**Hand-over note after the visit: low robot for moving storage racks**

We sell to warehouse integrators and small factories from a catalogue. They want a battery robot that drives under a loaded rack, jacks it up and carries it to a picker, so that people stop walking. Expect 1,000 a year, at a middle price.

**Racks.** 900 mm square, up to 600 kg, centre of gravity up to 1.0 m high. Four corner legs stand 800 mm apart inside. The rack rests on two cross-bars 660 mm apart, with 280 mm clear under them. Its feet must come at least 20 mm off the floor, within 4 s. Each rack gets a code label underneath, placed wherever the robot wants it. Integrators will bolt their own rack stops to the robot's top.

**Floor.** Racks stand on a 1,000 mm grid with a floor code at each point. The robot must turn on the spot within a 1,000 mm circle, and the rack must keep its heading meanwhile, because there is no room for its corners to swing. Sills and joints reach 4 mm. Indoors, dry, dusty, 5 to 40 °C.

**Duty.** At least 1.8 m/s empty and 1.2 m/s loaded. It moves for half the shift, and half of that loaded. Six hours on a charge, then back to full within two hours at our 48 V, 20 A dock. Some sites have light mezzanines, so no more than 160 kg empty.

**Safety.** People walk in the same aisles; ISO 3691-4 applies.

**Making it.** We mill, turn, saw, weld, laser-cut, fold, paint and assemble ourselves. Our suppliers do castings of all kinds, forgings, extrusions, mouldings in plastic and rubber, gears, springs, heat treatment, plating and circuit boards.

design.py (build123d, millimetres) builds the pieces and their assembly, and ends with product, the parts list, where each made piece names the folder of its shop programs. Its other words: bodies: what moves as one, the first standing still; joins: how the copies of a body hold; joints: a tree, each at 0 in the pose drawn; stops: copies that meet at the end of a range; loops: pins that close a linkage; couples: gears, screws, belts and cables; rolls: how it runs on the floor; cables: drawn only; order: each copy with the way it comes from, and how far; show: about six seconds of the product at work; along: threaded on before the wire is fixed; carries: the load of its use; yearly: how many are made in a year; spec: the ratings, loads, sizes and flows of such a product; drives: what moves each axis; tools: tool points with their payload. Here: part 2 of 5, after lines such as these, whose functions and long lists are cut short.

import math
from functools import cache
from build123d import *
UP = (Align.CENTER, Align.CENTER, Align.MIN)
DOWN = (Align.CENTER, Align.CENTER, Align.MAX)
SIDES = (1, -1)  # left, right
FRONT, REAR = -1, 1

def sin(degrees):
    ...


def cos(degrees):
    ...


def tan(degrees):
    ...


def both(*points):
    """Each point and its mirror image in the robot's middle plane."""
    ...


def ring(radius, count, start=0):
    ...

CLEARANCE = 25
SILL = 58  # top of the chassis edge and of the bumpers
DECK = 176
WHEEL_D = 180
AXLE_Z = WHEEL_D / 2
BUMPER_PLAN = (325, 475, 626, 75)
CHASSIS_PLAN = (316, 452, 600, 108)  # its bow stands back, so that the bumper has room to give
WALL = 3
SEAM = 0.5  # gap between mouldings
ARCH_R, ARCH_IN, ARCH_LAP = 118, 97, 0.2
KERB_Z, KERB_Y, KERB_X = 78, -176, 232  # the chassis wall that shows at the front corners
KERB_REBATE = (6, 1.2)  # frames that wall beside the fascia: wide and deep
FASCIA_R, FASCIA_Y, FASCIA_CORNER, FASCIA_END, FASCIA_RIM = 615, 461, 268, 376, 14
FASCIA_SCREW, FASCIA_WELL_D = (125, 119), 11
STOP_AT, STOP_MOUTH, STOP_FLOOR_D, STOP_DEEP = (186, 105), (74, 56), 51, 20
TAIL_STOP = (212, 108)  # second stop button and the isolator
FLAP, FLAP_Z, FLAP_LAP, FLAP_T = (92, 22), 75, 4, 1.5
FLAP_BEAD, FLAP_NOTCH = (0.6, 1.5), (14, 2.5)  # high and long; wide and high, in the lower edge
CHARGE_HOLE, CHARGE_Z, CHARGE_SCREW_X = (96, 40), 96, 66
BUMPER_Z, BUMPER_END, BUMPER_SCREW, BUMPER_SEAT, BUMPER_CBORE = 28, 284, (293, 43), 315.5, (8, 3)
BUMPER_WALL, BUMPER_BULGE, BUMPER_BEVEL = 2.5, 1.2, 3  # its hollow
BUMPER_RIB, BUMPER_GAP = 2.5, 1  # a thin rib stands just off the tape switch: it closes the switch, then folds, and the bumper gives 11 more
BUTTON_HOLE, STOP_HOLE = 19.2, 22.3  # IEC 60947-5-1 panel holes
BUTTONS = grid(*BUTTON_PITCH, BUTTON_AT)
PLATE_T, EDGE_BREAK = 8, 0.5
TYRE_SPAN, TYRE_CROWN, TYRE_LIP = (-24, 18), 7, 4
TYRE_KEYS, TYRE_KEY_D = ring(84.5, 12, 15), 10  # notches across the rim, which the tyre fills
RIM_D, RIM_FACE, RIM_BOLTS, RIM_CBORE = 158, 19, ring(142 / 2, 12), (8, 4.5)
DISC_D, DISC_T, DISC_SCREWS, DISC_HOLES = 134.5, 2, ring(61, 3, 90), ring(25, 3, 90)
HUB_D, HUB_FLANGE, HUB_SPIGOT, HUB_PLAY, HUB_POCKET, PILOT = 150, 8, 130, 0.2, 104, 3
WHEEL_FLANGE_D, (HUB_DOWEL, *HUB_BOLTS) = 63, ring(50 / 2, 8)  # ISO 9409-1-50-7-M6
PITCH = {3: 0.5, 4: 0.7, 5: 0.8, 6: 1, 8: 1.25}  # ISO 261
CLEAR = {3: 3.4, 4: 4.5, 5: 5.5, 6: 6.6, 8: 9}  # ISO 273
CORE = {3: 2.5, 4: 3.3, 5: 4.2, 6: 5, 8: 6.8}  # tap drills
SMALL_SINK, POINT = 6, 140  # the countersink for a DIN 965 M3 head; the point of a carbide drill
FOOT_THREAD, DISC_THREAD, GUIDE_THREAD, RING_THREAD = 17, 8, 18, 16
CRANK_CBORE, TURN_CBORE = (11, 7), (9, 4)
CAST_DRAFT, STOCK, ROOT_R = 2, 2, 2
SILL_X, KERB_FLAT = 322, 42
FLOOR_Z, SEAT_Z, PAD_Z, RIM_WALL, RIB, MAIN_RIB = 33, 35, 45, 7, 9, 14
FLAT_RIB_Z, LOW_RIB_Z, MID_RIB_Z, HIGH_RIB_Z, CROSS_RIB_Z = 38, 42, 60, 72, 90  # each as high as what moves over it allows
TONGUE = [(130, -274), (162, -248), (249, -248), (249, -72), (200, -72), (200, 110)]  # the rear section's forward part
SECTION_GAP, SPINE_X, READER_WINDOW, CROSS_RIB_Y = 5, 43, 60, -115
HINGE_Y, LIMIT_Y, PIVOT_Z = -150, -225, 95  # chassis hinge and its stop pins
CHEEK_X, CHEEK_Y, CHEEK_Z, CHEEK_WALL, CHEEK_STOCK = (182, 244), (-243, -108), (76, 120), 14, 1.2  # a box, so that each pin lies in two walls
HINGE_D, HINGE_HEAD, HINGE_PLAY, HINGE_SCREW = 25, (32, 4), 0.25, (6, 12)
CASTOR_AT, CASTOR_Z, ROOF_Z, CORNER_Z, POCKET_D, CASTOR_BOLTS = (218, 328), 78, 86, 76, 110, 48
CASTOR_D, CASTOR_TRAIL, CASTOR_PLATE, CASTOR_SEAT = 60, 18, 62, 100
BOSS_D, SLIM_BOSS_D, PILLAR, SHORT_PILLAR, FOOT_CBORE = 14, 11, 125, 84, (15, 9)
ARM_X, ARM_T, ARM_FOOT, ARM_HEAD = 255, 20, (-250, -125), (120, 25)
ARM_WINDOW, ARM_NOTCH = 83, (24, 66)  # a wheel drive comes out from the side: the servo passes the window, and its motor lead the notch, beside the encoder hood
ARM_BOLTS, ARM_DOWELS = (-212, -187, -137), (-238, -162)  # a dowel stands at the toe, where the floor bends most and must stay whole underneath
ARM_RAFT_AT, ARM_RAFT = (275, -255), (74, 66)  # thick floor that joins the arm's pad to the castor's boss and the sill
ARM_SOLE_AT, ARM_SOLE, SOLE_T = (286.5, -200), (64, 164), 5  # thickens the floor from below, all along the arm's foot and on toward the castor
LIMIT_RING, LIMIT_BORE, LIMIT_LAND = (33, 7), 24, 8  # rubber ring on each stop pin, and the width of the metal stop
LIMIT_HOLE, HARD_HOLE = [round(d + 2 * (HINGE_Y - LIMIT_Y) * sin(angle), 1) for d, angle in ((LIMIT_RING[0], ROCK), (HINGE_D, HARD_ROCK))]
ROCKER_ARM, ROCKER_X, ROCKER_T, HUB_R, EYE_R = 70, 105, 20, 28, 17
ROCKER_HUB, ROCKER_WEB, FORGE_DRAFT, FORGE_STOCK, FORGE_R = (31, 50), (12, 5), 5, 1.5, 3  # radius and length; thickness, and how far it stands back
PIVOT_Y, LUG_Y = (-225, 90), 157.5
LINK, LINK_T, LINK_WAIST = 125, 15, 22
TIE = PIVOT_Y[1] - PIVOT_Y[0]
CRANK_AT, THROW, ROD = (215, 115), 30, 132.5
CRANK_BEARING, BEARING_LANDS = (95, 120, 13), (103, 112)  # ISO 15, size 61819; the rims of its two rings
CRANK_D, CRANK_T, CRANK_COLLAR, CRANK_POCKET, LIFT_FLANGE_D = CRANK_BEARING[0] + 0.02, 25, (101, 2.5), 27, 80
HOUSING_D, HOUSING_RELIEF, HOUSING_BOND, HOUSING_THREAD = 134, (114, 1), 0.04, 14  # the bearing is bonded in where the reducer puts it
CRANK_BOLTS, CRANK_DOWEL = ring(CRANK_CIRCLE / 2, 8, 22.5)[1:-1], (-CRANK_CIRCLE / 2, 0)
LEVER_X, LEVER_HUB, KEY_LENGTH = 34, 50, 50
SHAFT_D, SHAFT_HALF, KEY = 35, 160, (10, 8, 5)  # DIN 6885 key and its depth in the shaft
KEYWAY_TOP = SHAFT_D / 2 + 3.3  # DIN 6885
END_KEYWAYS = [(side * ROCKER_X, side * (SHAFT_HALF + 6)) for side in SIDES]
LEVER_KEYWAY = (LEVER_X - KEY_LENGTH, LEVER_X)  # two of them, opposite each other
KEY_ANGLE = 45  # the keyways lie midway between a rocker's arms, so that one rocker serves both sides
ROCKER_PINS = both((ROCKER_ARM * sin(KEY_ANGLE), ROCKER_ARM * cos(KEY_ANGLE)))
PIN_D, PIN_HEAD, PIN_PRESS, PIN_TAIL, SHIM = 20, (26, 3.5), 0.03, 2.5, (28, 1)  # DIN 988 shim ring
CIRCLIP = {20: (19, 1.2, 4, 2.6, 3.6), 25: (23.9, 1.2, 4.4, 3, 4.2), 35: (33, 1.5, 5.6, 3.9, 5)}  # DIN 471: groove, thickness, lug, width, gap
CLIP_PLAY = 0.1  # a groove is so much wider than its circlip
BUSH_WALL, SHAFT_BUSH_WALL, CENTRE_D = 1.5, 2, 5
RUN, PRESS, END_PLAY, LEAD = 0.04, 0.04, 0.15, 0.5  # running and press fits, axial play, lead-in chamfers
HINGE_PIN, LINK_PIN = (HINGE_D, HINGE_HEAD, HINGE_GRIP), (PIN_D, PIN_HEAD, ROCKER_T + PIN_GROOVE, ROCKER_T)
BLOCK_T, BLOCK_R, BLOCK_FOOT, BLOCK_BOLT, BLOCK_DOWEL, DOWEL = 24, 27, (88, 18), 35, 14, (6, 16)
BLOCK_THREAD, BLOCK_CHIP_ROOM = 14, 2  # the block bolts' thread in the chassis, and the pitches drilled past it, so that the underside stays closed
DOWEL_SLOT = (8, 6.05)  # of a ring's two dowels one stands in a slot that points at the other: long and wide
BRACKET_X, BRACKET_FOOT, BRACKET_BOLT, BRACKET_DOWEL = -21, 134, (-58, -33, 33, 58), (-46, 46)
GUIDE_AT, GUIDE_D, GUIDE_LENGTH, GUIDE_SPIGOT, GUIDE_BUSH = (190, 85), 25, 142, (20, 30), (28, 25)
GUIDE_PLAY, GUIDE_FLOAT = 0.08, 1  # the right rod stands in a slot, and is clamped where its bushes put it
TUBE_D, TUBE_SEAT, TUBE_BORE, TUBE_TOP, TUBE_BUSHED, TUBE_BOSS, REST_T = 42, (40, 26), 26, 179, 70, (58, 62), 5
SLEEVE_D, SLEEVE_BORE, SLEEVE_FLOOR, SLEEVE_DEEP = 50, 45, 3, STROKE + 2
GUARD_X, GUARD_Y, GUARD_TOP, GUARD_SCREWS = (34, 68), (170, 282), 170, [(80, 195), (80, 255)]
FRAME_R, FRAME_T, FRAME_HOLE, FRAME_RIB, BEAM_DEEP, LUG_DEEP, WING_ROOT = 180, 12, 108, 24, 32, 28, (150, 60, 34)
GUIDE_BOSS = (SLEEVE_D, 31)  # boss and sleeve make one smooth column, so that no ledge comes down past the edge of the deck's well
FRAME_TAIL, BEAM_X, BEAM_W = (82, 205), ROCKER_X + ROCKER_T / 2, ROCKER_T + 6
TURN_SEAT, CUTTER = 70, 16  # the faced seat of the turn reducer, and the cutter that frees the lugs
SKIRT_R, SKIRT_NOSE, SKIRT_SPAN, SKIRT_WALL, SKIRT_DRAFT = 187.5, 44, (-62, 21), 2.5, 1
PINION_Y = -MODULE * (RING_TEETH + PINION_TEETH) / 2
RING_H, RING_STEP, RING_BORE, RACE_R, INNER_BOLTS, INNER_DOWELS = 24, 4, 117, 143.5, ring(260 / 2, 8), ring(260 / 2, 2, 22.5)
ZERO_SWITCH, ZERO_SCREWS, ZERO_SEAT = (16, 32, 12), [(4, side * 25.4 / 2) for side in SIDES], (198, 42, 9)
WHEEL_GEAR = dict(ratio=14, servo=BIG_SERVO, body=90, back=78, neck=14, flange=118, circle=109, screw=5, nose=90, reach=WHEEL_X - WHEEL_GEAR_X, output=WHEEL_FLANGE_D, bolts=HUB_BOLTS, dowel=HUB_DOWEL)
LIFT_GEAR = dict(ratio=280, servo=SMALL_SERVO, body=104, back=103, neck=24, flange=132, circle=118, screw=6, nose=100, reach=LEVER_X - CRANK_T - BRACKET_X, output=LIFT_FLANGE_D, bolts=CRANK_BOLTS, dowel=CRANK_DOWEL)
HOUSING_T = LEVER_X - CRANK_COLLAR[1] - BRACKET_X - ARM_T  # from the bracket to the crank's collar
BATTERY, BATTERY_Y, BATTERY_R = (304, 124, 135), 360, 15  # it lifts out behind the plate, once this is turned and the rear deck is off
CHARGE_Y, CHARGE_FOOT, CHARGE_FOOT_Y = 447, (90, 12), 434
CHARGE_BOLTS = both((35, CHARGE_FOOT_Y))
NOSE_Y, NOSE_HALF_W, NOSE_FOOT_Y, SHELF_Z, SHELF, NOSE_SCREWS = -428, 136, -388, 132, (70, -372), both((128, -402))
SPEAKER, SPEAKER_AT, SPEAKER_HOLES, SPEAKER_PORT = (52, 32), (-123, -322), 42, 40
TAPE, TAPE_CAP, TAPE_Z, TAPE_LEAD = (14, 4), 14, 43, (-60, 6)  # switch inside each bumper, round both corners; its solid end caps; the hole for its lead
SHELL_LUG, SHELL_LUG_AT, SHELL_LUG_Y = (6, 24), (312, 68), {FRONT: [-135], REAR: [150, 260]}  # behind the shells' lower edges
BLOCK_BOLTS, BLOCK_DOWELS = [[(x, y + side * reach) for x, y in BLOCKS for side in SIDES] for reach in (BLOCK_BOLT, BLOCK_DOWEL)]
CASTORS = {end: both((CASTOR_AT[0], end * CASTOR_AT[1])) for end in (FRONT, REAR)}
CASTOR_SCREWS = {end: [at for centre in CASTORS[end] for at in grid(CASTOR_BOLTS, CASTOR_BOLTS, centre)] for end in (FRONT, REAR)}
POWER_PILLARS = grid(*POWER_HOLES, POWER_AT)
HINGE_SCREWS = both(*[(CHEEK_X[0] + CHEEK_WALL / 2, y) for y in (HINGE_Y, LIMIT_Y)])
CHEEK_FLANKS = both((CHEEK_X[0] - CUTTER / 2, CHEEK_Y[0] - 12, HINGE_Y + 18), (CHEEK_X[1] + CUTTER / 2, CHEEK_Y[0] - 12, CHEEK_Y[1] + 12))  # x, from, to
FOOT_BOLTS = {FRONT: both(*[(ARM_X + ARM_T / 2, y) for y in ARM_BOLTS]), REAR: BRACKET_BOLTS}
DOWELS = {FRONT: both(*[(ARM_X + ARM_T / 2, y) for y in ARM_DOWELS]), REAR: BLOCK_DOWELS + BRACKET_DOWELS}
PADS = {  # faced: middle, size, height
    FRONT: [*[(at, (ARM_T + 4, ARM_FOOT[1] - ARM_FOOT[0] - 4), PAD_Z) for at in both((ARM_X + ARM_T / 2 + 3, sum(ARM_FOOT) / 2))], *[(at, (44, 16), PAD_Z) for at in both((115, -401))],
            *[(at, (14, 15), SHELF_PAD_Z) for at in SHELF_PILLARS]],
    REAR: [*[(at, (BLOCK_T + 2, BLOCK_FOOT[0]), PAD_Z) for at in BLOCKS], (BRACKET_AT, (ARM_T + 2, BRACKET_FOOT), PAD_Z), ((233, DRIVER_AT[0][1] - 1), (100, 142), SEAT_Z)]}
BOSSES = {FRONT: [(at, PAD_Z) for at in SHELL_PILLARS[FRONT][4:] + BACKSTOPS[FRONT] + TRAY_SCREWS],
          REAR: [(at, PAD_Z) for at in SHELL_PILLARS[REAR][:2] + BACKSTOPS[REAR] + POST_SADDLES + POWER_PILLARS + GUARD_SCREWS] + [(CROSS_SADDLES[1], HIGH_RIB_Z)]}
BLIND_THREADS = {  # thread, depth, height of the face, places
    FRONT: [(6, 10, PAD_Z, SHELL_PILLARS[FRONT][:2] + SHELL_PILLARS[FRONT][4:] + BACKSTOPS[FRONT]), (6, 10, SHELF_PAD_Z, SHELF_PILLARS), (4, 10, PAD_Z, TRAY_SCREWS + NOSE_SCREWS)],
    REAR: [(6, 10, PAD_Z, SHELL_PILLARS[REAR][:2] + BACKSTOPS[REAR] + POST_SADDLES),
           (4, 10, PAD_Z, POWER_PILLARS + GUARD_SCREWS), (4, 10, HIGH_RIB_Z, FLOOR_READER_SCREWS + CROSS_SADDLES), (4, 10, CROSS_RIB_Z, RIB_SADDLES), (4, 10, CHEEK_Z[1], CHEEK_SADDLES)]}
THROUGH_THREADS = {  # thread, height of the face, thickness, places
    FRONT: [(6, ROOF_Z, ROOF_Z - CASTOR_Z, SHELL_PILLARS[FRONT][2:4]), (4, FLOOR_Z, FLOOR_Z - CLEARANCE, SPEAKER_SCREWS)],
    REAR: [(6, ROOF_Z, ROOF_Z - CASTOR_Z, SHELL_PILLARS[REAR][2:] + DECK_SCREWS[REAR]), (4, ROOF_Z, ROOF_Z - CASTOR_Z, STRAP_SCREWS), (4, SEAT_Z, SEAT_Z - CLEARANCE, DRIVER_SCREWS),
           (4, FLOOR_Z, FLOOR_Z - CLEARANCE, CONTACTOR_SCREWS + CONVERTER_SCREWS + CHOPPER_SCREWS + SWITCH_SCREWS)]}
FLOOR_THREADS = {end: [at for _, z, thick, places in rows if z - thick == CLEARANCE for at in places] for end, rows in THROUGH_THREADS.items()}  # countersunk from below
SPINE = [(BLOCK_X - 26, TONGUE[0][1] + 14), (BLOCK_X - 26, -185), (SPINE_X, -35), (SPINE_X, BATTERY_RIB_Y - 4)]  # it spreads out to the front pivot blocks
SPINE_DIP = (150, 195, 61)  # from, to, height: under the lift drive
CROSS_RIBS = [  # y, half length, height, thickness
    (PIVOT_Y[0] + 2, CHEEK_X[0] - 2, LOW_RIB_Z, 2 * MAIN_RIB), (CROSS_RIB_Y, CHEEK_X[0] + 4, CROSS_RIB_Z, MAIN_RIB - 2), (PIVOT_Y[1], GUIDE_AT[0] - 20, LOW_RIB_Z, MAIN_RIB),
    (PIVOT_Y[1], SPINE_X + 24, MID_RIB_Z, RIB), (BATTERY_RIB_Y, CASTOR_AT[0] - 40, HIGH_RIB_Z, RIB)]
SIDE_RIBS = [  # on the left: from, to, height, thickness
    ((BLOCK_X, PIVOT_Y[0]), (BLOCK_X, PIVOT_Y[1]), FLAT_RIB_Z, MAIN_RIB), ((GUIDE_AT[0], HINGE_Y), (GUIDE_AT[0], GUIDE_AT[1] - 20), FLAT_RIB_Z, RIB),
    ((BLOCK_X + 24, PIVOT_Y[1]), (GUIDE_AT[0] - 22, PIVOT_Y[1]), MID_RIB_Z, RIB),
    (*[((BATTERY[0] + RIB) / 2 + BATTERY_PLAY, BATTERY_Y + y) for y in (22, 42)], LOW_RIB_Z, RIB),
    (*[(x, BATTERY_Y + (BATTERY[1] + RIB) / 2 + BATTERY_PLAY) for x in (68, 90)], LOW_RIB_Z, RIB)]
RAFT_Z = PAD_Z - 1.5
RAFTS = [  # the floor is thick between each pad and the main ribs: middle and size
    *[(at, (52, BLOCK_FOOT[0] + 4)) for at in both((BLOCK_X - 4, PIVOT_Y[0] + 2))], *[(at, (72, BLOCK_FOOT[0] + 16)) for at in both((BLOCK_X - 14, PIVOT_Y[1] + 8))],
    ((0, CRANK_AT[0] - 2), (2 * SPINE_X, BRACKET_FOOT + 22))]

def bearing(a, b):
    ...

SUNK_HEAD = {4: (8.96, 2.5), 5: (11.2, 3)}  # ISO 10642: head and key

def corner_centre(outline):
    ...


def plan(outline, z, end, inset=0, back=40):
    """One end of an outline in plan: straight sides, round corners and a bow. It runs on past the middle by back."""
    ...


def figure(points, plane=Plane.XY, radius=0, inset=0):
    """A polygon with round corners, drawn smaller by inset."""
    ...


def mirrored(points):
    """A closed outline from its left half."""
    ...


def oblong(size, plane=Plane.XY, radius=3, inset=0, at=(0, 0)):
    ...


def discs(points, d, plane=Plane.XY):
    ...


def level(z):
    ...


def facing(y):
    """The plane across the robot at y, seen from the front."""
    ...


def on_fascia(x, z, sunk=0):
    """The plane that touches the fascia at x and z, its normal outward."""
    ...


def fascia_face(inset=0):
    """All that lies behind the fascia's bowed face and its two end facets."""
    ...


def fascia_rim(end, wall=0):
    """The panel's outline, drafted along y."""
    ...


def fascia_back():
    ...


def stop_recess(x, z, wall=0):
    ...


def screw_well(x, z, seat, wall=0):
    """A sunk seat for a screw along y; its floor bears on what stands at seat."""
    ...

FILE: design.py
def panel(end, recesses, screws, seat):
    with BuildPart() as body:
        add(fascia_face())
        add(fascia_rim(end), mode=Mode.INTERSECT)
        add(fascia_back(), mode=Mode.SUBTRACT)
        with BuildPart(mode=Mode.SUBTRACT):
            add(fascia_face(WALL))
            add(fascia_rim(end, WALL), mode=Mode.INTERSECT)
        with BuildPart():
            for at in recesses:
                add(stop_recess(*at, WALL))
            for x, z in screws:
                add(screw_well(x, z, seat, 2.5))
            add(fascia_face(1), mode=Mode.INTERSECT)
        for at in recesses:
            add(stop_recess(*at), mode=Mode.SUBTRACT)
        for x, z in screws:
            add(screw_well(x, z, seat), mode=Mode.SUBTRACT)
        extrude(discs(screws, CLEAR[4], facing(seat)), amount=WALL, mode=Mode.SUBTRACT)
    return body.part


def flap_recess(play=0):
    with BuildPart() as body:
        extrude(oblong(FLAP, facing(-445), FLAP[1] / 2 - 2, play, (0, FLAP_Z)), amount=30)
        add(fascia_face(FLAP_T), mode=Mode.SUBTRACT)
    return body.part


@cache
def fascia_moulding():
    with BuildPart() as body:
        add(panel(FRONT, [STOP_AT], both(FASCIA_SCREW), NOSE_Y))
        for x, z in BUTTONS:  # flat seats for the buttons and their nuts
            extrude(discs([(0, 0)], 26, on_fascia(x, z, 1)), amount=-WALL + 0.5)
            extrude(discs([(0, 0)], 23, on_fascia(x, z, 0.5)), amount=1, mode=Mode.SUBTRACT)
        add(flap_recess(), mode=Mode.SUBTRACT)
        extrude(oblong(FLAP, facing(-450), FLAP[1] / 2 - 2, FLAP_LAP, (0, FLAP_Z)), amount=20, mode=Mode.SUBTRACT)
    return body.part


def make_fascia():
    with BuildPart() as body:
        add(fascia_moulding())
        with Locations(*[on_fascia(x, z) for x, z in BUTTONS]):
            Hole(BUTTON_HOLE / 2, 6)
        with Locations(on_fascia(*STOP_AT, STOP_DEEP)):
            Hole(STOP_HOLE / 2, 6)
    return body.part


@cache
def tail_moulding():
    with BuildPart() as body:
        add(panel(REAR, both(TAIL_STOP), both((CHARGE_SCREW_X, CHARGE_Z)), -CHARGE_Y))
        extrude(oblong(CHARGE_HOLE, facing(-450), 5, at=(0, CHARGE_Z)), amount=20, mode=Mode.SUBTRACT)
    return body.part


def make_tail_panel():
    with BuildPart() as body:
        add(tail_moulding())
        with Locations(*[on_fascia(*at, STOP_DEEP) for at in both(TAIL_STOP)]):
            Hole(STOP_HOLE / 2, 6)
    return body.part


def make_flap():
    """Soft plug over the service socket."""
    collar = lambda inset: oblong(FLAP, facing(-451), FLAP[1] / 2 - 2, inset, (0, FLAP_Z))
    with BuildPart() as body:
        for way in SIDES:  # a bead with sloping flanks, which snaps in behind the fascia
            with BuildPart():
                with BuildSketch(Plane((0, FASCIA_R - FASCIA_Y, FLAP_Z), x_dir=(0, -1, 0), z_dir=(-1, 0, 0))):
                    r, (high, long), edge = FASCIA_R - WALL, FLAP_BEAD, FLAP[1] / 2 - FLAP_LAP
                    add(figure([(r - x, way * (edge + z)) for x, z in ((0, -1), (0, 0), (high, high), (long, 0), (long, -1))]))
                revolve(axis=Axis((0, FASCIA_R - FASCIA_Y, 0), (0, 0, 1)))
                Box(FLAP[0] - FLAP[1], 2 * FASCIA_Y, SILL + FLAP[1] * 2, align=(Align.CENTER, Align.MAX, Align.MIN), mode=Mode.INTERSECT)
        with BuildPart():
            extrude(collar(FLAP_LAP), amount=12)
            add(fascia_face(WALL + FLAP_BEAD[1] + 0.1), mode=Mode.SUBTRACT)
        extrude(collar(FLAP_LAP + 1.5), amount=12, mode=Mode.SUBTRACT)
        add(flap_recess(0.6))
        add(fascia_face(), mode=Mode.INTERSECT)
        extrude(oblong((FLAP_NOTCH[0], 2 * FLAP_NOTCH[1]), facing(-451), 2, at=(0, FLAP_Z - FLAP[1] / 2 + 0.6)), amount=12, mode=Mode.SUBTRACT)  # for a fingernail
    return body.part


# ======== Bumpers


@cache
def chassis_wall(end, top, inset=0, foot=CLEARANCE):
    """The chassis' drafted outside, or with inset its inside."""
    with BuildPart() as body:
        loft([plan(CHASSIS_PLAN, z, end, inset + (z - CLEARANCE) * tan(CAST_DRAFT) * (-1 if inset else 1), 300) for z in (foot, top)], ruled=True)
    return body.part


def chassis_face(z, off):
    """The front of the chassis in plan at this height, drawn larger by off."""
    return plan(CHASSIS_PLAN, z, FRONT, (z - CLEARANCE) * tan(CAST_DRAFT) - off)


def bumper_hollow():
    """A rib runs along its middle and presses the tape switch; under each screw it widens to a pad."""
    with BuildPart() as body:
        extrude(plan(BUMPER_PLAN, BUMPER_Z + BUMPER_WALL, FRONT, BUMPER_WALL + BUMPER_BULGE, 0), amount=SILL - BUMPER_Z - 2 * BUMPER_WALL, dir=(0, 0, 1))
        chamfer(body.edges().filter_by(Plane.XY).filter_by(lambda edge: edge.center().Y < -1), BUMPER_BEVEL)
        with BuildPart(mode=Mode.SUBTRACT):
            with Locations((0, 0, TAPE_Z)):
                Box(700, 1000, BUMPER_RIB)
                Box(700, 2 * BUMPER_SCREW[0] + TAPE_CAP, TAPE[0])
            loft([chassis_face(z, TAPE[1] + BUMPER_GAP) for z in (BUMPER_Z, SILL)], ruled=True, mode=Mode.SUBTRACT)
    return body.part


def bumper_screw(side, end, x):
    return Plane((side * x, end * BUMPER_SCREW[0], BUMPER_SCREW[1]), z_dir=(side, 0, 0))


def make_bumper():
    half = BUMPER_PLAN[0]
    rib = (SILL - BUMPER_Z) / 3
    with BuildPart() as body:
        with BuildSketch(facing(-BUMPER_END - SEAM)):
            with BuildLine():
                Polyline((half - 6, BUMPER_Z), (half - 45, BUMPER_Z), (half - 45, SILL), (half - 6, SILL))
                SagittaArc((half - 6, SILL), (half - BUMPER_BULGE, SILL - rib), 2)
                SagittaArc((half - BUMPER_BULGE, SILL - rib), (half - BUMPER_BULGE, BUMPER_Z + rib), BUMPER_BULGE)
                SagittaArc((half - BUMPER_BULGE, BUMPER_Z + rib), (half - 6, BUMPER_Z), 2)
            make_face()
        outline = plan(BUMPER_PLAN, BUMPER_Z, FRONT, back=-BUMPER_END - SEAM).edges().sort_by(Axis.Y)[:-1]
        sweep(path=Wire(outline))
        add(chassis_wall(FRONT, KERB_Z), mode=Mode.SUBTRACT)
        add(bumper_hollow(), mode=Mode.SUBTRACT)
        with Locations(*[bumper_screw(side, FRONT, BUMPER_PLAN[0]) for side in SIDES]):
            CounterBoreHole(CLEAR[4] / 2, BUMPER_CBORE[0] / 2, BUMPER_CBORE[1], 12)
    return body.part


# ======== Holes and outlines of the machined pieces


def section(points):
    """Half a section through a turned piece: radius and height."""
    return figure(points, Plane.XZ)


def rims(plate):
    """The upper and the lower edge of a plate's outline."""
    return [edge for face in plate.faces().filter_by(Plane.XY) for edge in face.outer_wire().edges()]


def drill_depth(d, depth, chip_room=3):
    return depth + chip_room * PITCH[d]


@cache
def tapped(d, depth, chip_room=3):
    """A blind thread at its major diameter, and the drilled hole below it."""
    core, deep = CORE[d] / 2, drill_depth(d, depth, chip_room)
    with BuildPart() as hole:
        revolve(section([(0, 0), (d / 2, 0), (d / 2, -depth), (core, -depth), (core, -deep), (0, -deep - core / tan(POINT / 2))]), Axis.Z)
    return hole.part


@cache
def dowel_hole(held=DOWEL[1] / 2, spare=1):
    """Reamed half a millimetre deeper than the dowel, and drilled deeper still by spare."""
    r, depth = DOWEL[0] / 2, held + 0.5
    with BuildPart() as hole:
        revolve(section([(0, 0), (r + LEAD, 0), (r, -LEAD), (r, -depth), (r - 0.1, -depth), (r - 0.1, -depth - spare), (0, -depth - spare - (r - 0.1) / tan(POINT / 2))]), Axis.Z)
    return hole.part


def dowel_slot(at, held=DOWEL[1] / 2, spare=1):
    """A dowel hole that is drawn out along the line from the middle to its place, with the same lead-in."""
    ends = [(x, y, DOWEL_SLOT[1] / 2) for x, y in ring((DOWEL_SLOT[0] - DOWEL_SLOT[1]) / 2, 2, bearing((0, 0), at))]
    with BuildPart() as hole:
        add(dowel_hole(held, spare))
        extrude(hull(ends), amount=held + 0.5, dir=(0, 0, -1))
        loft([hull(ends, inset=-LEAD), hull(ends, level(-LEAD))], ruled=True)
    return hole.part


@cache
def bored(d, length, through=True):
    """A bore from z = 0 down, with lead-in chamfers."""
    r = d / 2
    far = [(r, LEAD - length), (r + LEAD, -length)] if through else [(r, -length)]
    with BuildPart() as hole:
        revolve(section([(0, 0), (r + LEAD, 0), (r, -LEAD), *far, (0, -length)]), Axis.Z)
    return hole.part


def hull(circles, plane=Plane.XY, inset=0):
    """The taut outline round circles (x, y, radius), listed anticlockwise."""
    circles = [(Vector(x, y), r - inset) for x, y, r in circles]
    normals = []
    for (a, ra), (b, rb) in zip(circles, circles[1:] + circles[:1]):
        normals.append(bearing(tuple(a), tuple(b)) - math.degrees(math.acos((ra - rb) / (b - a).length)))
    with BuildSketch(plane) as sketch:
        with BuildLine():
            for k, ((a, ra), (b, rb)) in enumerate(zip(circles, circles[1:] + circles[:1])):
                CenterArc(a, ra, normals[k - 1], (normals[k] - normals[k - 1]) % 360)
                way = Vector(cos(normals[k]), sin(normals[k]))
                Line(a + way * ra, b + way * rb)
        make_face()
    return sketch.sketch


def drafted(outline, z, top):
    """A pad, boss or rib of a casting. outline(plane, inset) is its size at z; it widens toward the floor."""
    with BuildPart() as body:
        loft([outline(level(h), (h - z) * tan(CAST_DRAFT)) for h in (CLEARANCE, top)], ruled=True)
    return body.part


def pad(at, size, z, stock=0):
    return drafted(lambda plane, inset: oblong(size, plane, min(min(size) / 2 - 0.5, 6), inset, at), z, z + stock)


def boss(at, d, z, stock=0):
    return drafted(lambda plane, inset: discs([at], d - 2 * inset, plane), z, z + stock)


def rib(a, b, z, thick=RIB):
    return drafted(lambda plane, inset: hull([(*a, thick / 2), (*b, thick / 2)], plane, inset), z, z)


# ======== Chassis


def castor_pockets(end, stock=0):
    with BuildPart() as body:
        for at in CASTORS[end]:
            add(boss(at, POCKET_D, CASTOR_Z + 2))
            loft([discs([at], CASTOR_SEAT + (z - CASTOR_Z) * 0.2, level(z)) for z in (CASTOR_Z - stock, CASTOR_Z + 3)], ruled=True, mode=Mode.SUBTRACT)
    return body.part


def chassis_pan(end, top):
    """Floor, edge and sills of one section, from the wheels outward."""
    with BuildPart() as body:
        add(chassis_wall(end, top))
        add(drafted(lambda plane, inset: figure(mirrored([(SILL_X, end * BUMPER_END), (SILL_X, 0)]), plane, 3, inset), CLEARANCE, SILL))
        add(chassis_wall(end, top + 1, RIM_WALL, FLOOR_Z), mode=Mode.SUBTRACT)
        if end == REAR:  # its long sills are cored to a rib's thickness, so that they freeze with the floor
            hollow = mirrored([(SILL_X - RIB, BUMPER_END - RIB), (SILL_X - RIB, 0)])
            loft([figure(hollow, level(z), 3, (CLEARANCE - z) * tan(CAST_DRAFT)) for z in (FLOOR_Z, top + 1)], ruled=True, mode=Mode.SUBTRACT)
        extrude(discs([(0, AXLE_Z)], 2 * ARCH_IN, Plane.YZ), amount=330, both=True, mode=Mode.SUBTRACT)
        with Locations((0, -end * 140, 0)):
            Box(700, 400, DECK, align=UP, mode=Mode.SUBTRACT)
    return body.part


def roots(casting):
    """The edges along which the wall and the ribs rise from the floor."""
    floor = [edge for face in casting.faces().filter_by(Plane.XY) if abs(face.center().Z - FLOOR_Z) < 0.01 for edge in face.edges()]
    rising = {edge for face in casting.faces() if face.bounding_box().max.Z > FLOOR_Z + 1 and face.bounding_box().min.Z > FLOOR_Z - 1 for edge in face.edges()}
    return [edge for edge in floor if edge in rising]


def floor_port(at, d):
    with BuildPart() as body:
        loft([discs([at], d + (z - CLEARANCE) * 0.1, level(z)) for z in (CLEARANCE, FLOOR_Z)], ruled=True)
    return body.part


def fittings(end, stock):
    with BuildPart() as body:
        for at in CASTORS[end]:
            add(boss(at, POCKET_D + 12, ROOF_Z))
        for at, size, z in PADS[end]:
            add(pad(at, size, z, stock))
        for at, z in BOSSES[end]:
            add(boss(at, SLIM_BOSS_D if at in POWER_PILLARS + GUARD_SCREWS else BOSS_D, z))  # slim far from the risers, so as to freeze with the floor
        for at in both(*[(SHELL_LUG_AT[0], y) for y in SHELL_LUG_Y[end]]):
            add(pad(at, SHELL_LUG, SHELL_LUG_AT[1]))
    return body.part


def kerb_rebate():
    (wide, deep), top, far = KERB_REBATE, KERB_Z + 1, KERB_X + 50
    frame = [(KERB_X - 1, SILL), (KERB_X + wide, SILL), (KERB_X + wide + 0.5, top - wide), (far, top - wide), (far, top), (KERB_X - 1, top)]
    with BuildPart() as body:
        for side in SIDES:
            extrude(figure([(side * x, z) for x, z in frame], facing(-370)), amount=50, dir=(0, -1, 0))
        loft([chassis_face(z, -deep) for z in (SILL - 1, top + 1)], ruled=True, mode=Mode.SUBTRACT)
    return body.part


@cache
def front_casting(stock=0):
    cx, cy = corner_centre(CHASSIS_PLAN)
    with BuildPart() as body:
        add(chassis_pan(FRONT, KERB_Z))
        add(rib((-175, -288), (175, -288), LOW_RIB_Z))
        add([pad(at, ARM_RAFT, LOW_RIB_Z) for at in both(ARM_RAFT_AT)])
        fillet(roots(body), ROOT_R)
        add([rib(a, b, KERB_Z, 6) for a, b in zip(both((KERB_X, -400.5)), both((KERB_X + 30, -385)))])
        add(kerb_rebate(), mode=Mode.SUBTRACT)
        extrude(figure(mirrored([(KERB_X, SILL), (KERB_X + 1, KERB_Z + 1)]), Plane.XZ), amount=480, mode=Mode.SUBTRACT)
        extrude(figure([(KERB_Y + 3, SILL), (KERB_Y, KERB_Z + 1), (0, KERB_Z + 1), (0, SILL)], Plane.YZ), amount=330, both=True, mode=Mode.SUBTRACT)
        for side in SIDES:  # corner flats
            out = Vector(side * cos(KERB_FLAT), -sin(KERB_FLAT), 0)
            behind = [Vector(side * cx, -cy) + out * (CHASSIS_PLAN[3] - 12) + Vector(out.Y, -out.X) * along for along in (-18, 18)]
            add(drafted(lambda plane, inset: hull([(at.X, at.Y, 8) for at in behind], plane, inset), KERB_Z, KERB_Z))
            add(drafted(lambda plane, inset: hull([*[(at.X, at.Y, 7) for at in behind], (side * CASTOR_AT[0], -CASTOR_AT[1], 35)][::-1], plane, inset), CORNER_Z, CORNER_Z))
            with Locations(Plane(Vector(side * cx, -cy, SILL) + out * (CHASSIS_PLAN[3] - 4), x_dir=(out.Y, -out.X, 0), z_dir=out + Vector(0, 0, tan(CAST_DRAFT)))):
                with Locations((0, -20, 0)):
                    Box(70, 40, 10, align=UP, mode=Mode.SUBTRACT)
        bay = mirrored(TONGUE[:3] + [(TONGUE[2][0], 0)])
        loft([figure(bay, level(z), 8, -SECTION_GAP - (z - CLEARANCE) * tan(CAST_DRAFT)) for z in (CLEARANCE, SILL)], ruled=True, mode=Mode.SUBTRACT)
        for at in both(ARM_SOLE_AT):
            loft([oblong(ARM_SOLE, level(z), 6, (CLEARANCE - z) * tan(CAST_DRAFT), at) for z in (CLEARANCE - SOLE_T, CLEARANCE + 1)], ruled=True)
        add(fittings(FRONT, stock))
        add(castor_pockets(FRONT, stock), mode=Mode.SUBTRACT)
        add(floor_port(SPEAKER_AT, SPEAKER_PORT), mode=Mode.SUBTRACT)
    return body.part


def guide_core(at):
    """The cast hole for a guide tube."""
    with BuildPart() as body:
        loft([discs([at], TUBE_SEAT[0] - 4 - 2 * (TUBE_BOSS[1] - z) * tan(CAST_DRAFT), level(z)) for z in (TUBE_BOSS[1] - TUBE_SEAT[1], TUBE_BOSS[1] + STOCK)], ruled=True)
    return body.part


def spine(side):
    """A main rib from end to end; it falls away under the lift drive."""
    start, end, low = SPINE_DIP

    def outline(plane, inset):
        with BuildSketch(plane) as sketch:
            with BuildLine():
                FilletPolyline(*[(side * x, y) for x, y in SPINE], radius=100)
                offset(amount=MAIN_RIB / 2 - inset)
            make_face()
        return sketch.sketch

    with BuildPart() as body:
        add(drafted(outline, HIGH_RIB_Z, HIGH_RIB_Z))
        extrude(figure([(start, HIGH_RIB_Z), (end, low), (BATTERY_Y, low), (BATTERY_Y, HIGH_RIB_Z)], Plane.YZ), amount=100, both=True, mode=Mode.SUBTRACT)
    return body.part


def cheek(side):
    """A box for the two pins of one side; both its flanks are faced."""
    middle, wide, long = (side * sum(CHEEK_X) / 2, sum(CHEEK_Y) / 2), CHEEK_X[1] - CHEEK_X[0], CHEEK_Y[1] - CHEEK_Y[0]
    room = (wide - 2 * CHEEK_WALL, long - CHEEK_WALL - RIB)
    with BuildPart() as body:
        add(pad(middle, (wide + 2 * CHEEK_STOCK, long), CHEEK_Z[1]))
        loft([oblong(room, level(z), 8, (CHEEK_Z[1] - z) * tan(CAST_DRAFT), (middle[0], middle[1] + (RIB - CHEEK_WALL) / 2)) for z in (CLEARANCE, CHEEK_Z[1])], ruled=True, mode=Mode.SUBTRACT)
    return body.part


@cache
def rear_casting(stock=0):
    with BuildPart() as body:
        add(chassis_pan(REAR, SILL))
        add(drafted(lambda plane, inset: figure(mirrored(TONGUE), plane, 8, inset), CLEARANCE, FLOOR_Z))
        add([spine(side) for side in SIDES])
        add([rib((side * ax, ay), (side * bx, by), z, thick) for (ax, ay), (bx, by), z, thick in SIDE_RIBS for side in SIDES])
        add([rib((-half, y), (half, y), z, thick) for y, half, z, thick in CROSS_RIBS])
        fillet(roots(body), ROOT_R)
        add([pad(at, size, RAFT_Z) for at, size in RAFTS])
        add([*[cheek(side) for side in SIDES], *[boss(at, *TUBE_BOSS, stock) for at in both(GUIDE_AT)]])
        add(fittings(REAR, stock))
        add(castor_pockets(REAR, stock), mode=Mode.SUBTRACT)
        add(floor_port((0, 0), READER_WINDOW), mode=Mode.SUBTRACT)
        add([guide_core(at) for at in both(GUIDE_AT)], mode=Mode.SUBTRACT)
    return body.part


def chassis_holes(end):
    with BuildPart() as holes:
        for d, depth, z, places in BLIND_THREADS[end]:
            with Locations(*[(x, y, z) for x, y in places]):
                add(tapped(d, depth))
        for d, z, thick, places in THROUGH_THREADS[end]:
            extrude(discs(places, d, level(z)), amount=-thick - 1)
        with Locations(*[(x, y, PAD_Z) for x, y in DOWELS[end]]):
            add(dowel_hole())
        extrude(discs(CASTOR_SCREWS[end], CLEAR[6], level(CASTOR_Z)), amount=ROOF_Z - CASTOR_Z)
        extrude(discs(FOOT_BOLTS[end], CLEAR[8], level(CLEARANCE)), amount=PAD_Z - CLEARANCE)
        sole = SOLE_T if end == FRONT else 0
        with Locations(*under(FOOT_BOLTS[end], CLEARANCE - sole)):
            add(bored(FOOT_CBORE[0], FOOT_CBORE[1] + sole, False))
        with Locations(*[(x, y, CLEARANCE) for x, y in FLOOR_THREADS[end]]):
            Cone(4 / 2 + EDGE_BREAK, 4 / 2, EDGE_BREAK, align=UP)
        extrude(discs([(-end * TAPE_LEAD[0], TAPE_Z)], TAPE_LEAD[1], facing(end * CHASSIS_PLAN[1])), amount=end * 2 * RIM_WALL)
    return holes.part


def make_front_chassis():
    with BuildPart() as body:
        add(front_casting())
        add(chassis_holes(FRONT), mode=Mode.SUBTRACT)
        for side in SIDES:
            with Locations(bumper_screw(side, FRONT, BUMPER_SEAT)):
                Hole(2, RIM_WALL + 2)
    return body.part

def make_rear_chassis():
    with BuildPart() as body:
        add(rear_casting())
        add(chassis_holes(REAR), mode=Mode.SUBTRACT)
        with Locations(*[(x, y, PAD_Z) for x, y in BLOCK_BOLTS]):
            add(tapped(8, BLOCK_THREAD, BLOCK_CHIP_ROOM), mode=Mode.SUBTRACT)
        extrude(discs(HINGE_SCREWS, HINGE_SCREW[0], level(PIVOT_Z)), amount=CHEEK_Z[1] - PIVOT_Z, mode=Mode.SUBTRACT)
        with BuildSketch(level(CHEEK_Z[0])):
            for x, *span in CHEEK_FLANKS:
                with Locations((x, sum(span) / 2)):
                    SlotCenterToCenter(span[1] - span[0], CUTTER, rotation=90)
        extrude(amount=CHEEK_Z[1], mode=Mode.SUBTRACT)
        with Locations(*[Plane((side * CHEEK_X[1], y, PIVOT_Z), z_dir=(side, 0, 0)) for y in (HINGE_Y, LIMIT_Y) for side in SIDES]):
            add(bored(HINGE_D, CHEEK_X[1] - CHEEK_X[0], False), mode=Mode.SUBTRACT)
        with Locations(*[(x, y, TUBE_BOSS[1]) for x, y in both(GUIDE_AT)]):
            add(bored(TUBE_SEAT[0], TUBE_SEAT[1] + 2, False), mode=Mode.SUBTRACT)
        with Locations(*[bumper_screw(side, REAR, BUMPER_SEAT) for side in SIDES]):
            Hole(2, RIM_WALL + 2)
        extrude(discs(CHARGE_BOLTS, CLEAR[5], level(CLEARANCE)), amount=FLOOR_Z - CLEARANCE, mode=Mode.SUBTRACT)
        with Locations(*[Plane((x, y, CLEARANCE), z_dir=(0, 0, -1)) for x, y in CHARGE_BOLTS]):
            CounterSinkHole(CLEAR[5] / 2, SUNK_HEAD[5][0] / 2, 4, 90)
    return body.part


def reducer_holes(gear):
    return ring(gear["circle"] / 2, 8, 22.5)


def arm_outline(stock=0):
    """Seen along x, about the wheel's axis."""
    side, r = ARM_HEAD
    corner, foot = side / 2 - r, PAD_Z - AXLE_Z - stock
    with BuildSketch() as sketch:
        add(hull([(-corner, -corner, r), (corner, -corner, r), (corner, corner, r), (-corner, corner, r), (LIMIT_Y, PIVOT_Z - AXLE_Z, 30)]))
        add(figure([(ARM_FOOT[0], foot), (ARM_FOOT[1], foot), (ARM_FOOT[1], 0), (LIMIT_Y - 10, 0), (ARM_FOOT[0], PAD_Z - AXLE_Z + 24)]))
        add(oblong((ARM_WINDOW, ARM_WINDOW), radius=4), mode=Mode.SUBTRACT)
        add(oblong((ARM_NOTCH[1], ARM_NOTCH[0]), radius=4, at=(-ARM_NOTCH[1] / 2, 0)), mode=Mode.SUBTRACT)
    return sketch.sketch


def foot_holes(bolts, dowels, foot):
    """Threads and dowel holes in the edge on which a plate stands."""
    with BuildPart() as holes:
        with Locations(*[Plane((x, foot, ARM_T / 2), z_dir=(0, -1, 0)) for x in bolts]):
            add(tapped(8, FOOT_THREAD))
        with Locations(*[Plane((x, foot, ARM_T / 2), z_dir=(0, -1, 0)) for x in dowels]):
            add(dowel_hole())
    return holes.part


def make_drive_arm():
    """Carries a wheel drive, and is the front section's side of the hinge"""
    with BuildPart() as body:
        extrude(arm_outline(), amount=ARM_T)
        chamfer(rims(body), EDGE_BREAK)
        with Locations((0, 0, ARM_T)):
            add(bored(WHEEL_GEAR["body"], ARM_T), mode=Mode.SUBTRACT)
        with Locations((HINGE_Y, PIVOT_Z - AXLE_Z, ARM_T)):
            add(bored(HINGE_D + 2 * BUSH_WALL, ARM_T), mode=Mode.SUBTRACT)
        extrude(discs([(LIMIT_Y, PIVOT_Z - AXLE_Z)], HARD_HOLE), amount=ARM_T, mode=Mode.SUBTRACT)
        for z in (0, (ARM_T + LIMIT_LAND) / 2):  # room for the rubber ring on either face, so that one arm serves both sides
            extrude(discs([(LIMIT_Y, PIVOT_Z - AXLE_Z)], LIMIT_HOLE, level(z)), amount=(ARM_T - LIMIT_LAND) / 2, mode=Mode.SUBTRACT)
        extrude(discs(reducer_holes(WHEEL_GEAR), WHEEL_GEAR["screw"]), amount=ARM_T, mode=Mode.SUBTRACT)
        add(foot_holes(ARM_BOLTS, ARM_DOWELS, PAD_Z - AXLE_Z), mode=Mode.SUBTRACT)
    return body.part


def pin_profile(d, head, grip, seat=0, stock=0):
    """From the head, whose underside is z = 0, down to the tip. grip reaches to the circlip, and the first seat of it is pressed in. stock is left for grinding."""
    (groove, clip, *_), run, tight, rim = CIRCLIP[d], (d - RUN) / 2 + stock, (d + PIN_PRESS) / 2 + stock, head[0] / 2
    far = -grip - clip - CLIP_PLAY
    shank = [(tight, 0), (tight, LEAD - seat), (run, -seat)] if seat else [(run, 0)]
    return [(0, head[1]), (rim - LEAD, head[1]), (rim, head[1] - LEAD), (rim, 0), *shank, (run, -grip), (groove / 2, -grip), (groove / 2, far), (run, far),
            (run, far - PIN_TAIL + LEAD), (run - LEAD - stock / 2, far - PIN_TAIL), (0, far - PIN_TAIL)]


def make_hinge_pin():
    with BuildPart() as body:
        revolve(section(pin_profile(*HINGE_PIN)), Axis.Z)
    return body.part


def make_limit_ring():
    with BuildPart() as body:
        Cylinder(LIMIT_RING[0] / 2, LIMIT_RING[1], align=UP)
        Cylinder(LIMIT_BORE / 2, LIMIT_RING[1], align=UP, mode=Mode.SUBTRACT)
    return body.part


# ======== Wheels


def hub_profile():
    top, rim, spigot, pilot = RIM_FACE - DISC_T, HUB_D / 2 - 0.25, (HUB_SPIGOT - HUB_PLAY) / 2, WHEEL_FLANGE_D / 2
    return [(pilot - 20, HUB_FLANGE), (HUB_POCKET / 2, HUB_FLANGE), (HUB_POCKET / 2, top), (spigot - LEAD, top), (spigot, top - LEAD), (spigot, HUB_FLANGE), (rim - LEAD, HUB_FLANGE),
            (rim, HUB_FLANGE - LEAD), (rim, LEAD - PILOT), (rim - LEAD, -PILOT), (pilot + LEAD, -PILOT), (pilot, LEAD - PILOT), (pilot, 0), (pilot - 20, 0)]


def make_wheel_hub():
    with BuildPart() as body:
        revolve(section(hub_profile()), Axis.Z)
        extrude(discs(HUB_BOLTS, CLEAR[6]), amount=HUB_FLANGE, mode=Mode.SUBTRACT)
        extrude(discs([HUB_DOWEL], DOWEL[0]), amount=HUB_FLANGE, mode=Mode.SUBTRACT)
        extrude(discs(RIM_BOLTS, 4, level(-PILOT)), amount=PILOT + HUB_FLANGE, mode=Mode.SUBTRACT)
        with Locations(*[(x, y, RIM_FACE - DISC_T) for x, y in DISC_SCREWS]):
            add(tapped(3, DISC_THREAD), mode=Mode.SUBTRACT)
    return body.part


def rim_profile():
    edge, bed, (back, front), seat = RIM_D / 2, WHEEL_D / 2 - TYRE_CROWN, TYRE_SPAN, DISC_D / 2 + 0.25
    return [(seat, RIM_FACE), (edge - LEAD, RIM_FACE), (edge, RIM_FACE - LEAD), (edge, front - TYRE_LIP), (bed, front - TYRE_LIP), (bed, back + TYRE_LIP), (edge, back + TYRE_LIP),
            (edge, back), (HUB_D / 2 + LEAD, back), (HUB_D / 2, back + LEAD), (HUB_D / 2, HUB_FLANGE), (HUB_SPIGOT / 2 + LEAD, HUB_FLANGE), (HUB_SPIGOT / 2, HUB_FLANGE + LEAD),
            (HUB_SPIGOT / 2, RIM_FACE - DISC_T), (seat, RIM_FACE - DISC_T)]


def make_wheel_rim():
    with BuildPart() as body:
        revolve(section(rim_profile()), Axis.Z)
        extrude(discs(TYRE_KEYS, TYRE_KEY_D, level(TYRE_SPAN[0])), amount=TYRE_SPAN[1] - TYRE_SPAN[0], mode=Mode.SUBTRACT)
        with Locations(*[(x, y, RIM_FACE) for x, y in RIM_BOLTS]):
            CounterBoreHole(CLEAR[4] / 2, RIM_CBORE[0] / 2, RIM_CBORE[1], RIM_FACE - HUB_FLANGE)
    return body.part


def make_tyre():
    edge, bed, (back, front) = RIM_D / 2, WHEEL_D / 2 - TYRE_CROWN, TYRE_SPAN
    with BuildPart() as body:
        with BuildSketch(Plane.XZ) as tread:
            add(figure([(edge, front), (edge, front - TYRE_LIP), (bed, front - TYRE_LIP), (bed, back + TYRE_LIP), (edge, back + TYRE_LIP), (edge, back), (WHEEL_D / 2, back), (WHEEL_D / 2, front)]))
            fillet(tread.vertices().group_by(Axis.X)[-1], 4)
        revolve(axis=Axis.Z)
        extrude(discs(TYRE_KEYS, TYRE_KEY_D, level(back + TYRE_LIP)), amount=front - back - 2 * TYRE_LIP)
    return body.part


def disc_outline():
    with BuildSketch() as sketch:
        Circle(DISC_D / 2)
        add(discs(DISC_HOLES, 4), mode=Mode.SUBTRACT)
        Circle(1.25, mode=Mode.SUBTRACT)
    return sketch.sketch


def make_wheel_disc():
    with BuildPart() as body:
        extrude(disc_outline(), amount=DISC_T)
        with Locations(*[(x, y, DISC_T) for x, y in DISC_SCREWS]):
            CounterSinkHole(CLEAR[3] / 2, SMALL_SINK / 2, DISC_T, 90)
    return body.part


# ======== Lift; plates lie in XY, with x to the rear and y up


def block_outline(stock=0):
    foot, half = PAD_Z - PIVOT_Z, BLOCK_FOOT[0] / 2
    with BuildSketch() as sketch:
        Circle(BLOCK_R)
        add(figure(mirrored([(half, foot - stock), (half, foot + BLOCK_FOOT[1]), (BLOCK_R, foot + BLOCK_FOOT[1]), (BLOCK_R, 0)])))
    return sketch.sketch


def make_pivot_block():
    foot = PAD_Z - PIVOT_Z
    with BuildPart() as body:
        extrude(block_outline(), amount=BLOCK_T)
        with Locations((0, 0, BLOCK_T)):
            add(bored(SHAFT_D + 2 * SHAFT_BUSH_WALL, BLOCK_T), mode=Mode.SUBTRACT)
        with Locations(*[Plane((side * BLOCK_BOLT, foot, BLOCK_T / 2), z_dir=(0, -1, 0)) for side in SIDES]):
            Hole(CLEAR[8] / 2, BLOCK_FOOT[1])
        with Locations(*[Plane((side * BLOCK_DOWEL, foot, BLOCK_T / 2), z_dir=(0, -1, 0)) for side in SIDES]):
            add(dowel_hole(), mode=Mode.SUBTRACT)
    return body.part


def bracket_outline(stock=0):
    foot, r = PAD_Z - CRANK_AT[1], LIFT_GEAR["flange"] / 2 + 1
    with BuildSketch() as sketch:
        add(discs([(0, 0)], 2 * r))
        add(figure(mirrored([(BRACKET_FOOT / 2, foot - stock), (BRACKET_FOOT / 2, 0)])))
    return sketch.sketch


def make_lift_bracket():
    with BuildPart() as body:
        extrude(bracket_outline(), amount=ARM_T)
        with Locations((0, 0, ARM_T)):
            add(bored(LIFT_GEAR["nose"], ARM_T), mode=Mode.SUBTRACT)
        extrude(discs(reducer_holes(LIFT_GEAR), CLEAR[LIFT_GEAR["screw"]]), amount=ARM_T, mode=Mode.SUBTRACT)
        add(foot_holes(BRACKET_BOLT, BRACKET_DOWEL, PAD_Z - CRANK_AT[1]), mode=Mode.SUBTRACT)
    return body.part


def housing_profile():
    """z = 0 is the face that lies on the lift bracket; the reducer's nose centres it."""
    r, pilot, seat, relief = HOUSING_D / 2, LIFT_GEAR["nose"] / 2, (CRANK_BEARING[1] + HOUSING_BOND) / 2, HOUSING_RELIEF[0] / 2
    shoulder = HOUSING_T - CRANK_BEARING[2]
    floor = shoulder - HOUSING_RELIEF[1]
    return [(pilot + LEAD, 0), (r - LEAD, 0), (r, LEAD), (r, HOUSING_T - LEAD), (r - LEAD, HOUSING_T), (seat + LEAD, HOUSING_T), (seat, HOUSING_T - LEAD), (seat, shoulder),
            (relief, shoulder), (relief, floor), (pilot + LEAD, floor), (pilot, floor - LEAD), (pilot, LEAD)]


def make_crank_housing():
    """Holds the crank's own bearing right beside the drive rod, and so takes the rod's force off the reducer"""
    with BuildPart() as body:
        revolve(section(housing_profile()), Axis.Z)
        with Locations(*[Plane((x, y, 0), z_dir=(0, 0, -1)) for x, y in reducer_holes(LIFT_GEAR)]):
            add(tapped(LIFT_GEAR["screw"], HOUSING_THREAD), mode=Mode.SUBTRACT)
    return body.part


def shaft_profile():
    r, groove, floor, wide = (SHAFT_D - RUN) / 2, ROCKER_X + ROCKER_HUB[1], CIRCLIP[SHAFT_D][0] / 2, CIRCLIP[SHAFT_D][1] + CLIP_PLAY
    end = [(r, groove), (floor, groove), (floor, groove + wide), (r, groove + wide), (r, SHAFT_HALF - 1), (r - 1, SHAFT_HALF), (CENTRE_D / 2, SHAFT_HALF), (0, SHAFT_HALF - CENTRE_D / 2 / tan(30))]
    return [(x, -z) for x, z in reversed(end)] + end


def keyway_outline(a, b):
    with BuildSketch(Plane.XZ.offset(KEY[2] - SHAFT_D / 2)) as sketch:
        with Locations((0, (a + b) / 2)):
            SlotCenterToCenter(abs(b - a), KEY[0], rotation=90)
    return sketch.sketch


def cross_shaft(keyways):
    """Along z; the keyways face +y."""
    with BuildPart() as body:
        revolve(section(shaft_profile()), Axis.Z)
        for a, b in keyways:
            extrude(keyway_outline(a, b), amount=-KEY[1], mode=Mode.SUBTRACT)
    return body.part


def make_front_shaft():
    return cross_shaft(END_KEYWAYS)


def make_rear_shaft():
    with BuildPart() as body:
        add(cross_shaft(END_KEYWAYS + [LEVER_KEYWAY]))
        extrude(mirror(keyway_outline(*LEVER_KEYWAY), Plane.XZ, mode=Mode.PRIVATE), amount=KEY[1], dir=(0, -1, 0), mode=Mode.SUBTRACT)
    return body.part


def hub_keyway(length):
    with BuildPart() as slot:
        Box(KEY[0], KEYWAY_TOP, length, align=(Align.CENTER, Align.MIN, Align.MAX))
    return slot.part


def forged_boss(r, low, high):
    """Half a section through a boss of the rocker, which is widest at the parting."""
    parting = ROCKER_T / 2
    with BuildSketch(Plane.XZ) as sketch:
        add(figure([(0, low), *[(r - abs(z - parting) * tan(FORGE_DRAFT), z) for z in (low, parting, high)], (0, high)]))
        fillet(sketch.vertices().filter_by(lambda v: v.X > 1), FORGE_R)
    return sketch.sketch


@cache
def rocker_forging():
    thick, back = ROCKER_WEB
    bosses = [(0, 0, *ROCKER_HUB), *[(x, y, EYE_R + 1, ROCKER_T) for x, y in ROCKER_PINS]]
    with BuildPart() as body:
        extrude(hull([(x, y, r) for x, y, r, _ in bosses], level(ROCKER_T / 2), back), amount=thick / 2, both=True, taper=FORGE_DRAFT)
        fillet(body.edges().filter_by(Plane.XY), FORGE_R)
        for x, y, r, high in bosses:
            with BuildPart(mode=Mode.PRIVATE) as eye:
                revolve(forged_boss(r, -FORGE_STOCK, high + FORGE_STOCK), Axis.Z)
            with Locations((x, y)):
                add(eye.part)
        fillet(body.edges().filter_by(lambda edge: is_hollow(body.part, edge)), FORGE_R)
    return body.part


def is_hollow(part, edge):
    """Whether two faces meet at a sharp angle along this edge; on the forging, whose outer edges are already round, only inside corners do."""
    faces, at = [face for face in part.faces() if edge in face.edges()], edge @ 0.5
    return len(faces) == 2 and faces[0].normal_at(at).get_angle(faces[1].normal_at(at)) > 20


def make_rocker():
    """Forged; the hub and the two eyes are faced."""
    with BuildPart() as body:
        add(rocker_forging())
        extrude(discs([(0, 0)], 2 * ROCKER_HUB[0], level(ROCKER_HUB[1])), amount=FORGE_STOCK, mode=Mode.SUBTRACT)
        extrude(discs(ROCKER_PINS, 2 * EYE_R + 2, level(ROCKER_T)), amount=FORGE_STOCK, mode=Mode.SUBTRACT)
        Box(200, 200, FORGE_STOCK, align=DOWN, mode=Mode.SUBTRACT)
        with Locations((0, 0, ROCKER_HUB[1])):
            add(bored(SHAFT_D, ROCKER_HUB[1]), mode=Mode.SUBTRACT)
            add(hub_keyway(ROCKER_HUB[1]), mode=Mode.SUBTRACT)
        with Locations(*[(x, y, ROCKER_T) for x, y in ROCKER_PINS]):
            add(bored(PIN_D, ROCKER_T), mode=Mode.SUBTRACT)
    return body.part


LEVER_SCREW = Plane((0, 0, -LEVER_HUB / 2), z_dir=(cos(KEY_ANGLE), -sin(KEY_ANGLE), 0))


def lever_outline():
    return hull([(0, 0, HUB_R), (0, ROCKER_ARM, EYE_R)])


def make_drive_lever():
    with BuildPart() as body:
        extrude(lever_outline(), amount=-ROCKER_T)
        Cylinder(HUB_R, LEVER_HUB, align=DOWN)
        add(bored(SHAFT_D, LEVER_HUB), mode=Mode.SUBTRACT)
        with PolarLocations(0, 2, -KEY_ANGLE):
            add(hub_keyway(LEVER_HUB), mode=Mode.SUBTRACT)
        with Locations((0, ROCKER_ARM, 0)):
            add(bored(PIN_D, ROCKER_T), mode=Mode.SUBTRACT)
        with Locations(LEVER_SCREW):  # M8 set screw
            Cylinder(4, HUB_R, align=UP, mode=Mode.SUBTRACT)
    return body.part


def bar_outline(length):
    with BuildSketch() as sketch:
        add(discs([(0, 0), (length, 0)], 2 * EYE_R))
        Rectangle(length, LINK_WAIST, align=(Align.MIN, Align.CENTER))
        fillet(sketch.vertices().filter_by(lambda v: abs(abs(v.Y) - LINK_WAIST / 2) < 0.01), 25)
    return sketch.sketch


def bar(length):
    with BuildPart() as body:
        extrude(bar_outline(length), amount=LINK_T)
        with Locations((0, 0, LINK_T), (length, 0, LINK_T)):
            add(bored(PIN_D + 2 * BUSH_WALL, LINK_T), mode=Mode.SUBTRACT)
    return body.part


def make_lift_link():
    return bar(LINK)


def make_tie_rod():
    return bar(TIE)


def make_drive_rod():
    return bar(ROD)


def make_link_pin():
    with BuildPart() as body:
        revolve(section(pin_profile(*LINK_PIN)), Axis.Z)
    return body.part


def crank_profile():
    """The bearing is pressed on over a slimmer end, up to the collar."""
    r, pilot, collar, shoulder = CRANK_D / 2, LIFT_FLANGE_D / 2, CRANK_COLLAR[0] / 2, CRANK_T - CRANK_COLLAR[1]
    start, slim = shoulder - CRANK_BEARING[2], r - LEAD
    return [(0, CRANK_T), (collar - LEAD, CRANK_T), (collar, CRANK_T - LEAD), (collar, shoulder), (r, shoulder), (r, start), (slim, start - 2), (slim, LEAD - PILOT), (slim - LEAD, -PILOT),
            (pilot + LEAD, -PILOT), (pilot, LEAD - PILOT), (pilot, 0), (0, 0)]


def make_crank():
    with BuildPart() as body:
        revolve(section(crank_profile()), Axis.Z)
        with Locations(*[(x, y, CRANK_T) for x, y in CRANK_BOLTS]):
            CounterBoreHole(CLEAR[6] / 2, CRANK_CBORE[0] / 2, CRANK_CBORE[1], CRANK_T)
        with Locations((THROW, 0, CRANK_T)):
            add(bored(PIN_D, ROCKER_T), mode=Mode.SUBTRACT)
        extrude(discs([(THROW, 0)], CRANK_POCKET, level(-PILOT)), amount=PILOT + CRANK_T - ROCKER_T, mode=Mode.SUBTRACT)  # room for the pin's head
        with Locations(Plane((*CRANK_DOWEL, 0), z_dir=(0, 0, -1))):
            add(dowel_hole(), mode=Mode.SUBTRACT)
    return body.part


def guide_rod_profile():
    r, spigot = (GUIDE_D - GUIDE_PLAY) / 2, (GUIDE_SPIGOT[0] - 0.02) / 2
    return [(0, GUIDE_SPIGOT[1]), (spigot - LEAD, GUIDE_SPIGOT[1]), (spigot, GUIDE_SPIGOT[1] - LEAD), (spigot, 0), (r, 0), (r, 2 - GUIDE_LENGTH), (r - 1, -GUIDE_LENGTH), (0, -GUIDE_LENGTH)]


def make_guide_rod():
    with BuildPart() as body:
        revolve(section(guide_rod_profile()), Axis.Z)
        with Locations((0, 0, GUIDE_SPIGOT[1])):
            add(tapped(8, GUIDE_THREAD), mode=Mode.SUBTRACT)
    return body.part


def guide_tube_profile():
    """z = 0 is the shoulder that stands on the chassis."""
    top, r, seat, bore, bush = TUBE_TOP - TUBE_BOSS[1], TUBE_D / 2, (TUBE_SEAT[0] + 2 * PRESS) / 2, TUBE_BORE / 2, GUIDE_BUSH[0] / 2
    return [(bush + LEAD, top), (r - LEAD, top), (r, top - LEAD), (r, 0), (seat, 0), (seat, 1.5 - TUBE_SEAT[1]), (seat - LEAD, -TUBE_SEAT[1]), (bore, -TUBE_SEAT[1]),
            (bore, top - TUBE_BUSHED), (bush, top - TUBE_BUSHED), (bush, top - LEAD)]


def make_guide_tube():
    with BuildPart() as body:
        revolve(section(guide_tube_profile()), Axis.Z)
    return body.part


def guide_sleeve_profile():
    """z = 0 is the face that lies on the frame."""
    r, bore, hole, low = SLEEVE_D / 2, SLEEVE_BORE / 2, GUIDE_SPIGOT[0] / 2, -SLEEVE_FLOOR - SLEEVE_DEEP
    return [(hole, 0), (r - LEAD, 0), (r, -LEAD), (r, low + LEAD), (r - LEAD, low), (bore + LEAD, low), (bore, low + LEAD), (bore, -SLEEVE_FLOOR), (hole, -SLEEVE_FLOOR)]


def make_guide_sleeve():
    """Laps over the rest pad at every height, so that no finger gets onto it."""
    with BuildPart() as body:
        revolve(section(guide_sleeve_profile()), Axis.Z)
    return body.part


def make_rest_pad():
    with BuildPart() as body:
        Cylinder(TUBE_D / 2, REST_T, align=UP)
        Cylinder(GUIDE_BUSH[0] / 2, REST_T, align=UP, mode=Mode.SUBTRACT)
    return body.part


# ======== Lift frame, with z = 0 on its top, and what it carries


def teardrop(radius, nose, plane=Plane.XY, inset=0):
    return hull([(0, 0, radius), (0, PINION_Y, nose)], plane, inset)


def hanging(outline, deep):
    """A part of the frame's casting, which narrows downward from the top."""
    with BuildPart() as body:
        loft([outline(level(z), -z * tan(CAST_DRAFT)) for z in (0, -deep)], ruled=True)
    return body.part


@cache
def frame_casting(stock=0):
    with BuildPart() as body:
        add(hanging(lambda plane, inset: teardrop(FRAME_R, SKIRT_NOSE - 6, plane, inset), FRAME_T - 2))
        add(hanging(lambda plane, inset: oblong((2 * FRAME_TAIL[0], 90), plane, 10, inset, (0, FRAME_TAIL[1] - 45)), FRAME_T - 2))
        add(hanging(lambda plane, inset: discs([(0, 0)], 2 * (RACE_R - 3 - inset), plane), FRAME_RIB))
        add(hanging(lambda plane, inset: oblong((TURN_SEAT - 8, TURN_SEAT - 8), plane, 6, inset, (0, PINION_Y)), FRAME_T + stock))
        for side in SIDES:
            with BuildPart():
                add(hanging(lambda plane, inset: oblong((BEAM_W, 2 * LUG_Y + 40), plane, 3, inset, (side * BEAM_X, 0)), LUG_DEEP + 20))
                with BuildSketch(Plane.YZ) as beam:
                    add(discs(both((LUG_Y, -LUG_DEEP)), 2 * EYE_R + 2))
                    add(figure(mirrored([(LUG_Y + EYE_R + 2.5, STOCK), (LUG_Y + EYE_R + 1, -LUG_DEEP), (LUG_Y, -LUG_DEEP - 6), (LUG_Y - 8, -LUG_DEEP - EYE_R + 1), (LUG_Y - 40, -BEAM_DEEP)])))
                extrude(amount=200, both=True, mode=Mode.INTERSECT)
            for end in (FRONT, REAR):  # fills the wedge between beam and hub
                add(hanging(lambda plane, inset: oblong((24, 24), plane, 3, inset, (side * (BEAM_X - BEAM_W / 2 - 4), end * 98)), FRAME_RIB))
            guide = (side * GUIDE_AT[0], GUIDE_AT[1])
            add(hanging(lambda plane, inset: hull([(side * BEAM_X, 55, 12), (*guide, 8)], plane, inset), FRAME_RIB + 2))
            add(hanging(lambda plane, inset: hull([(side * WING_ROOT[0], *WING_ROOT[1:]), (*guide, GUIDE_BOSS[0] / 2 - 4)], plane, inset), FRAME_T - 2))
            add(hanging(lambda plane, inset: discs([guide], GUIDE_BOSS[0] - 2 * inset, plane), GUIDE_BOSS[1] + stock))
        add(hanging(lambda plane, inset: hull([(*WING_ROOT[:2], WING_ROOT[2] - 2), ZERO_SEAT], plane, inset), FRAME_T - 2))
        add(hanging(lambda plane, inset: discs([(0, 0)], 2 * (FRAME_HOLE + inset), plane), BEAM_DEEP + 1), mode=Mode.SUBTRACT)
        if stock:  # on the slewing ring's seat
            revolve(section([(FRAME_HOLE + 4, 0), (RACE_R + 2, 0), (RACE_R + 1, stock), (FRAME_HOLE + 5, stock)]), Axis.Z)
    return body.part
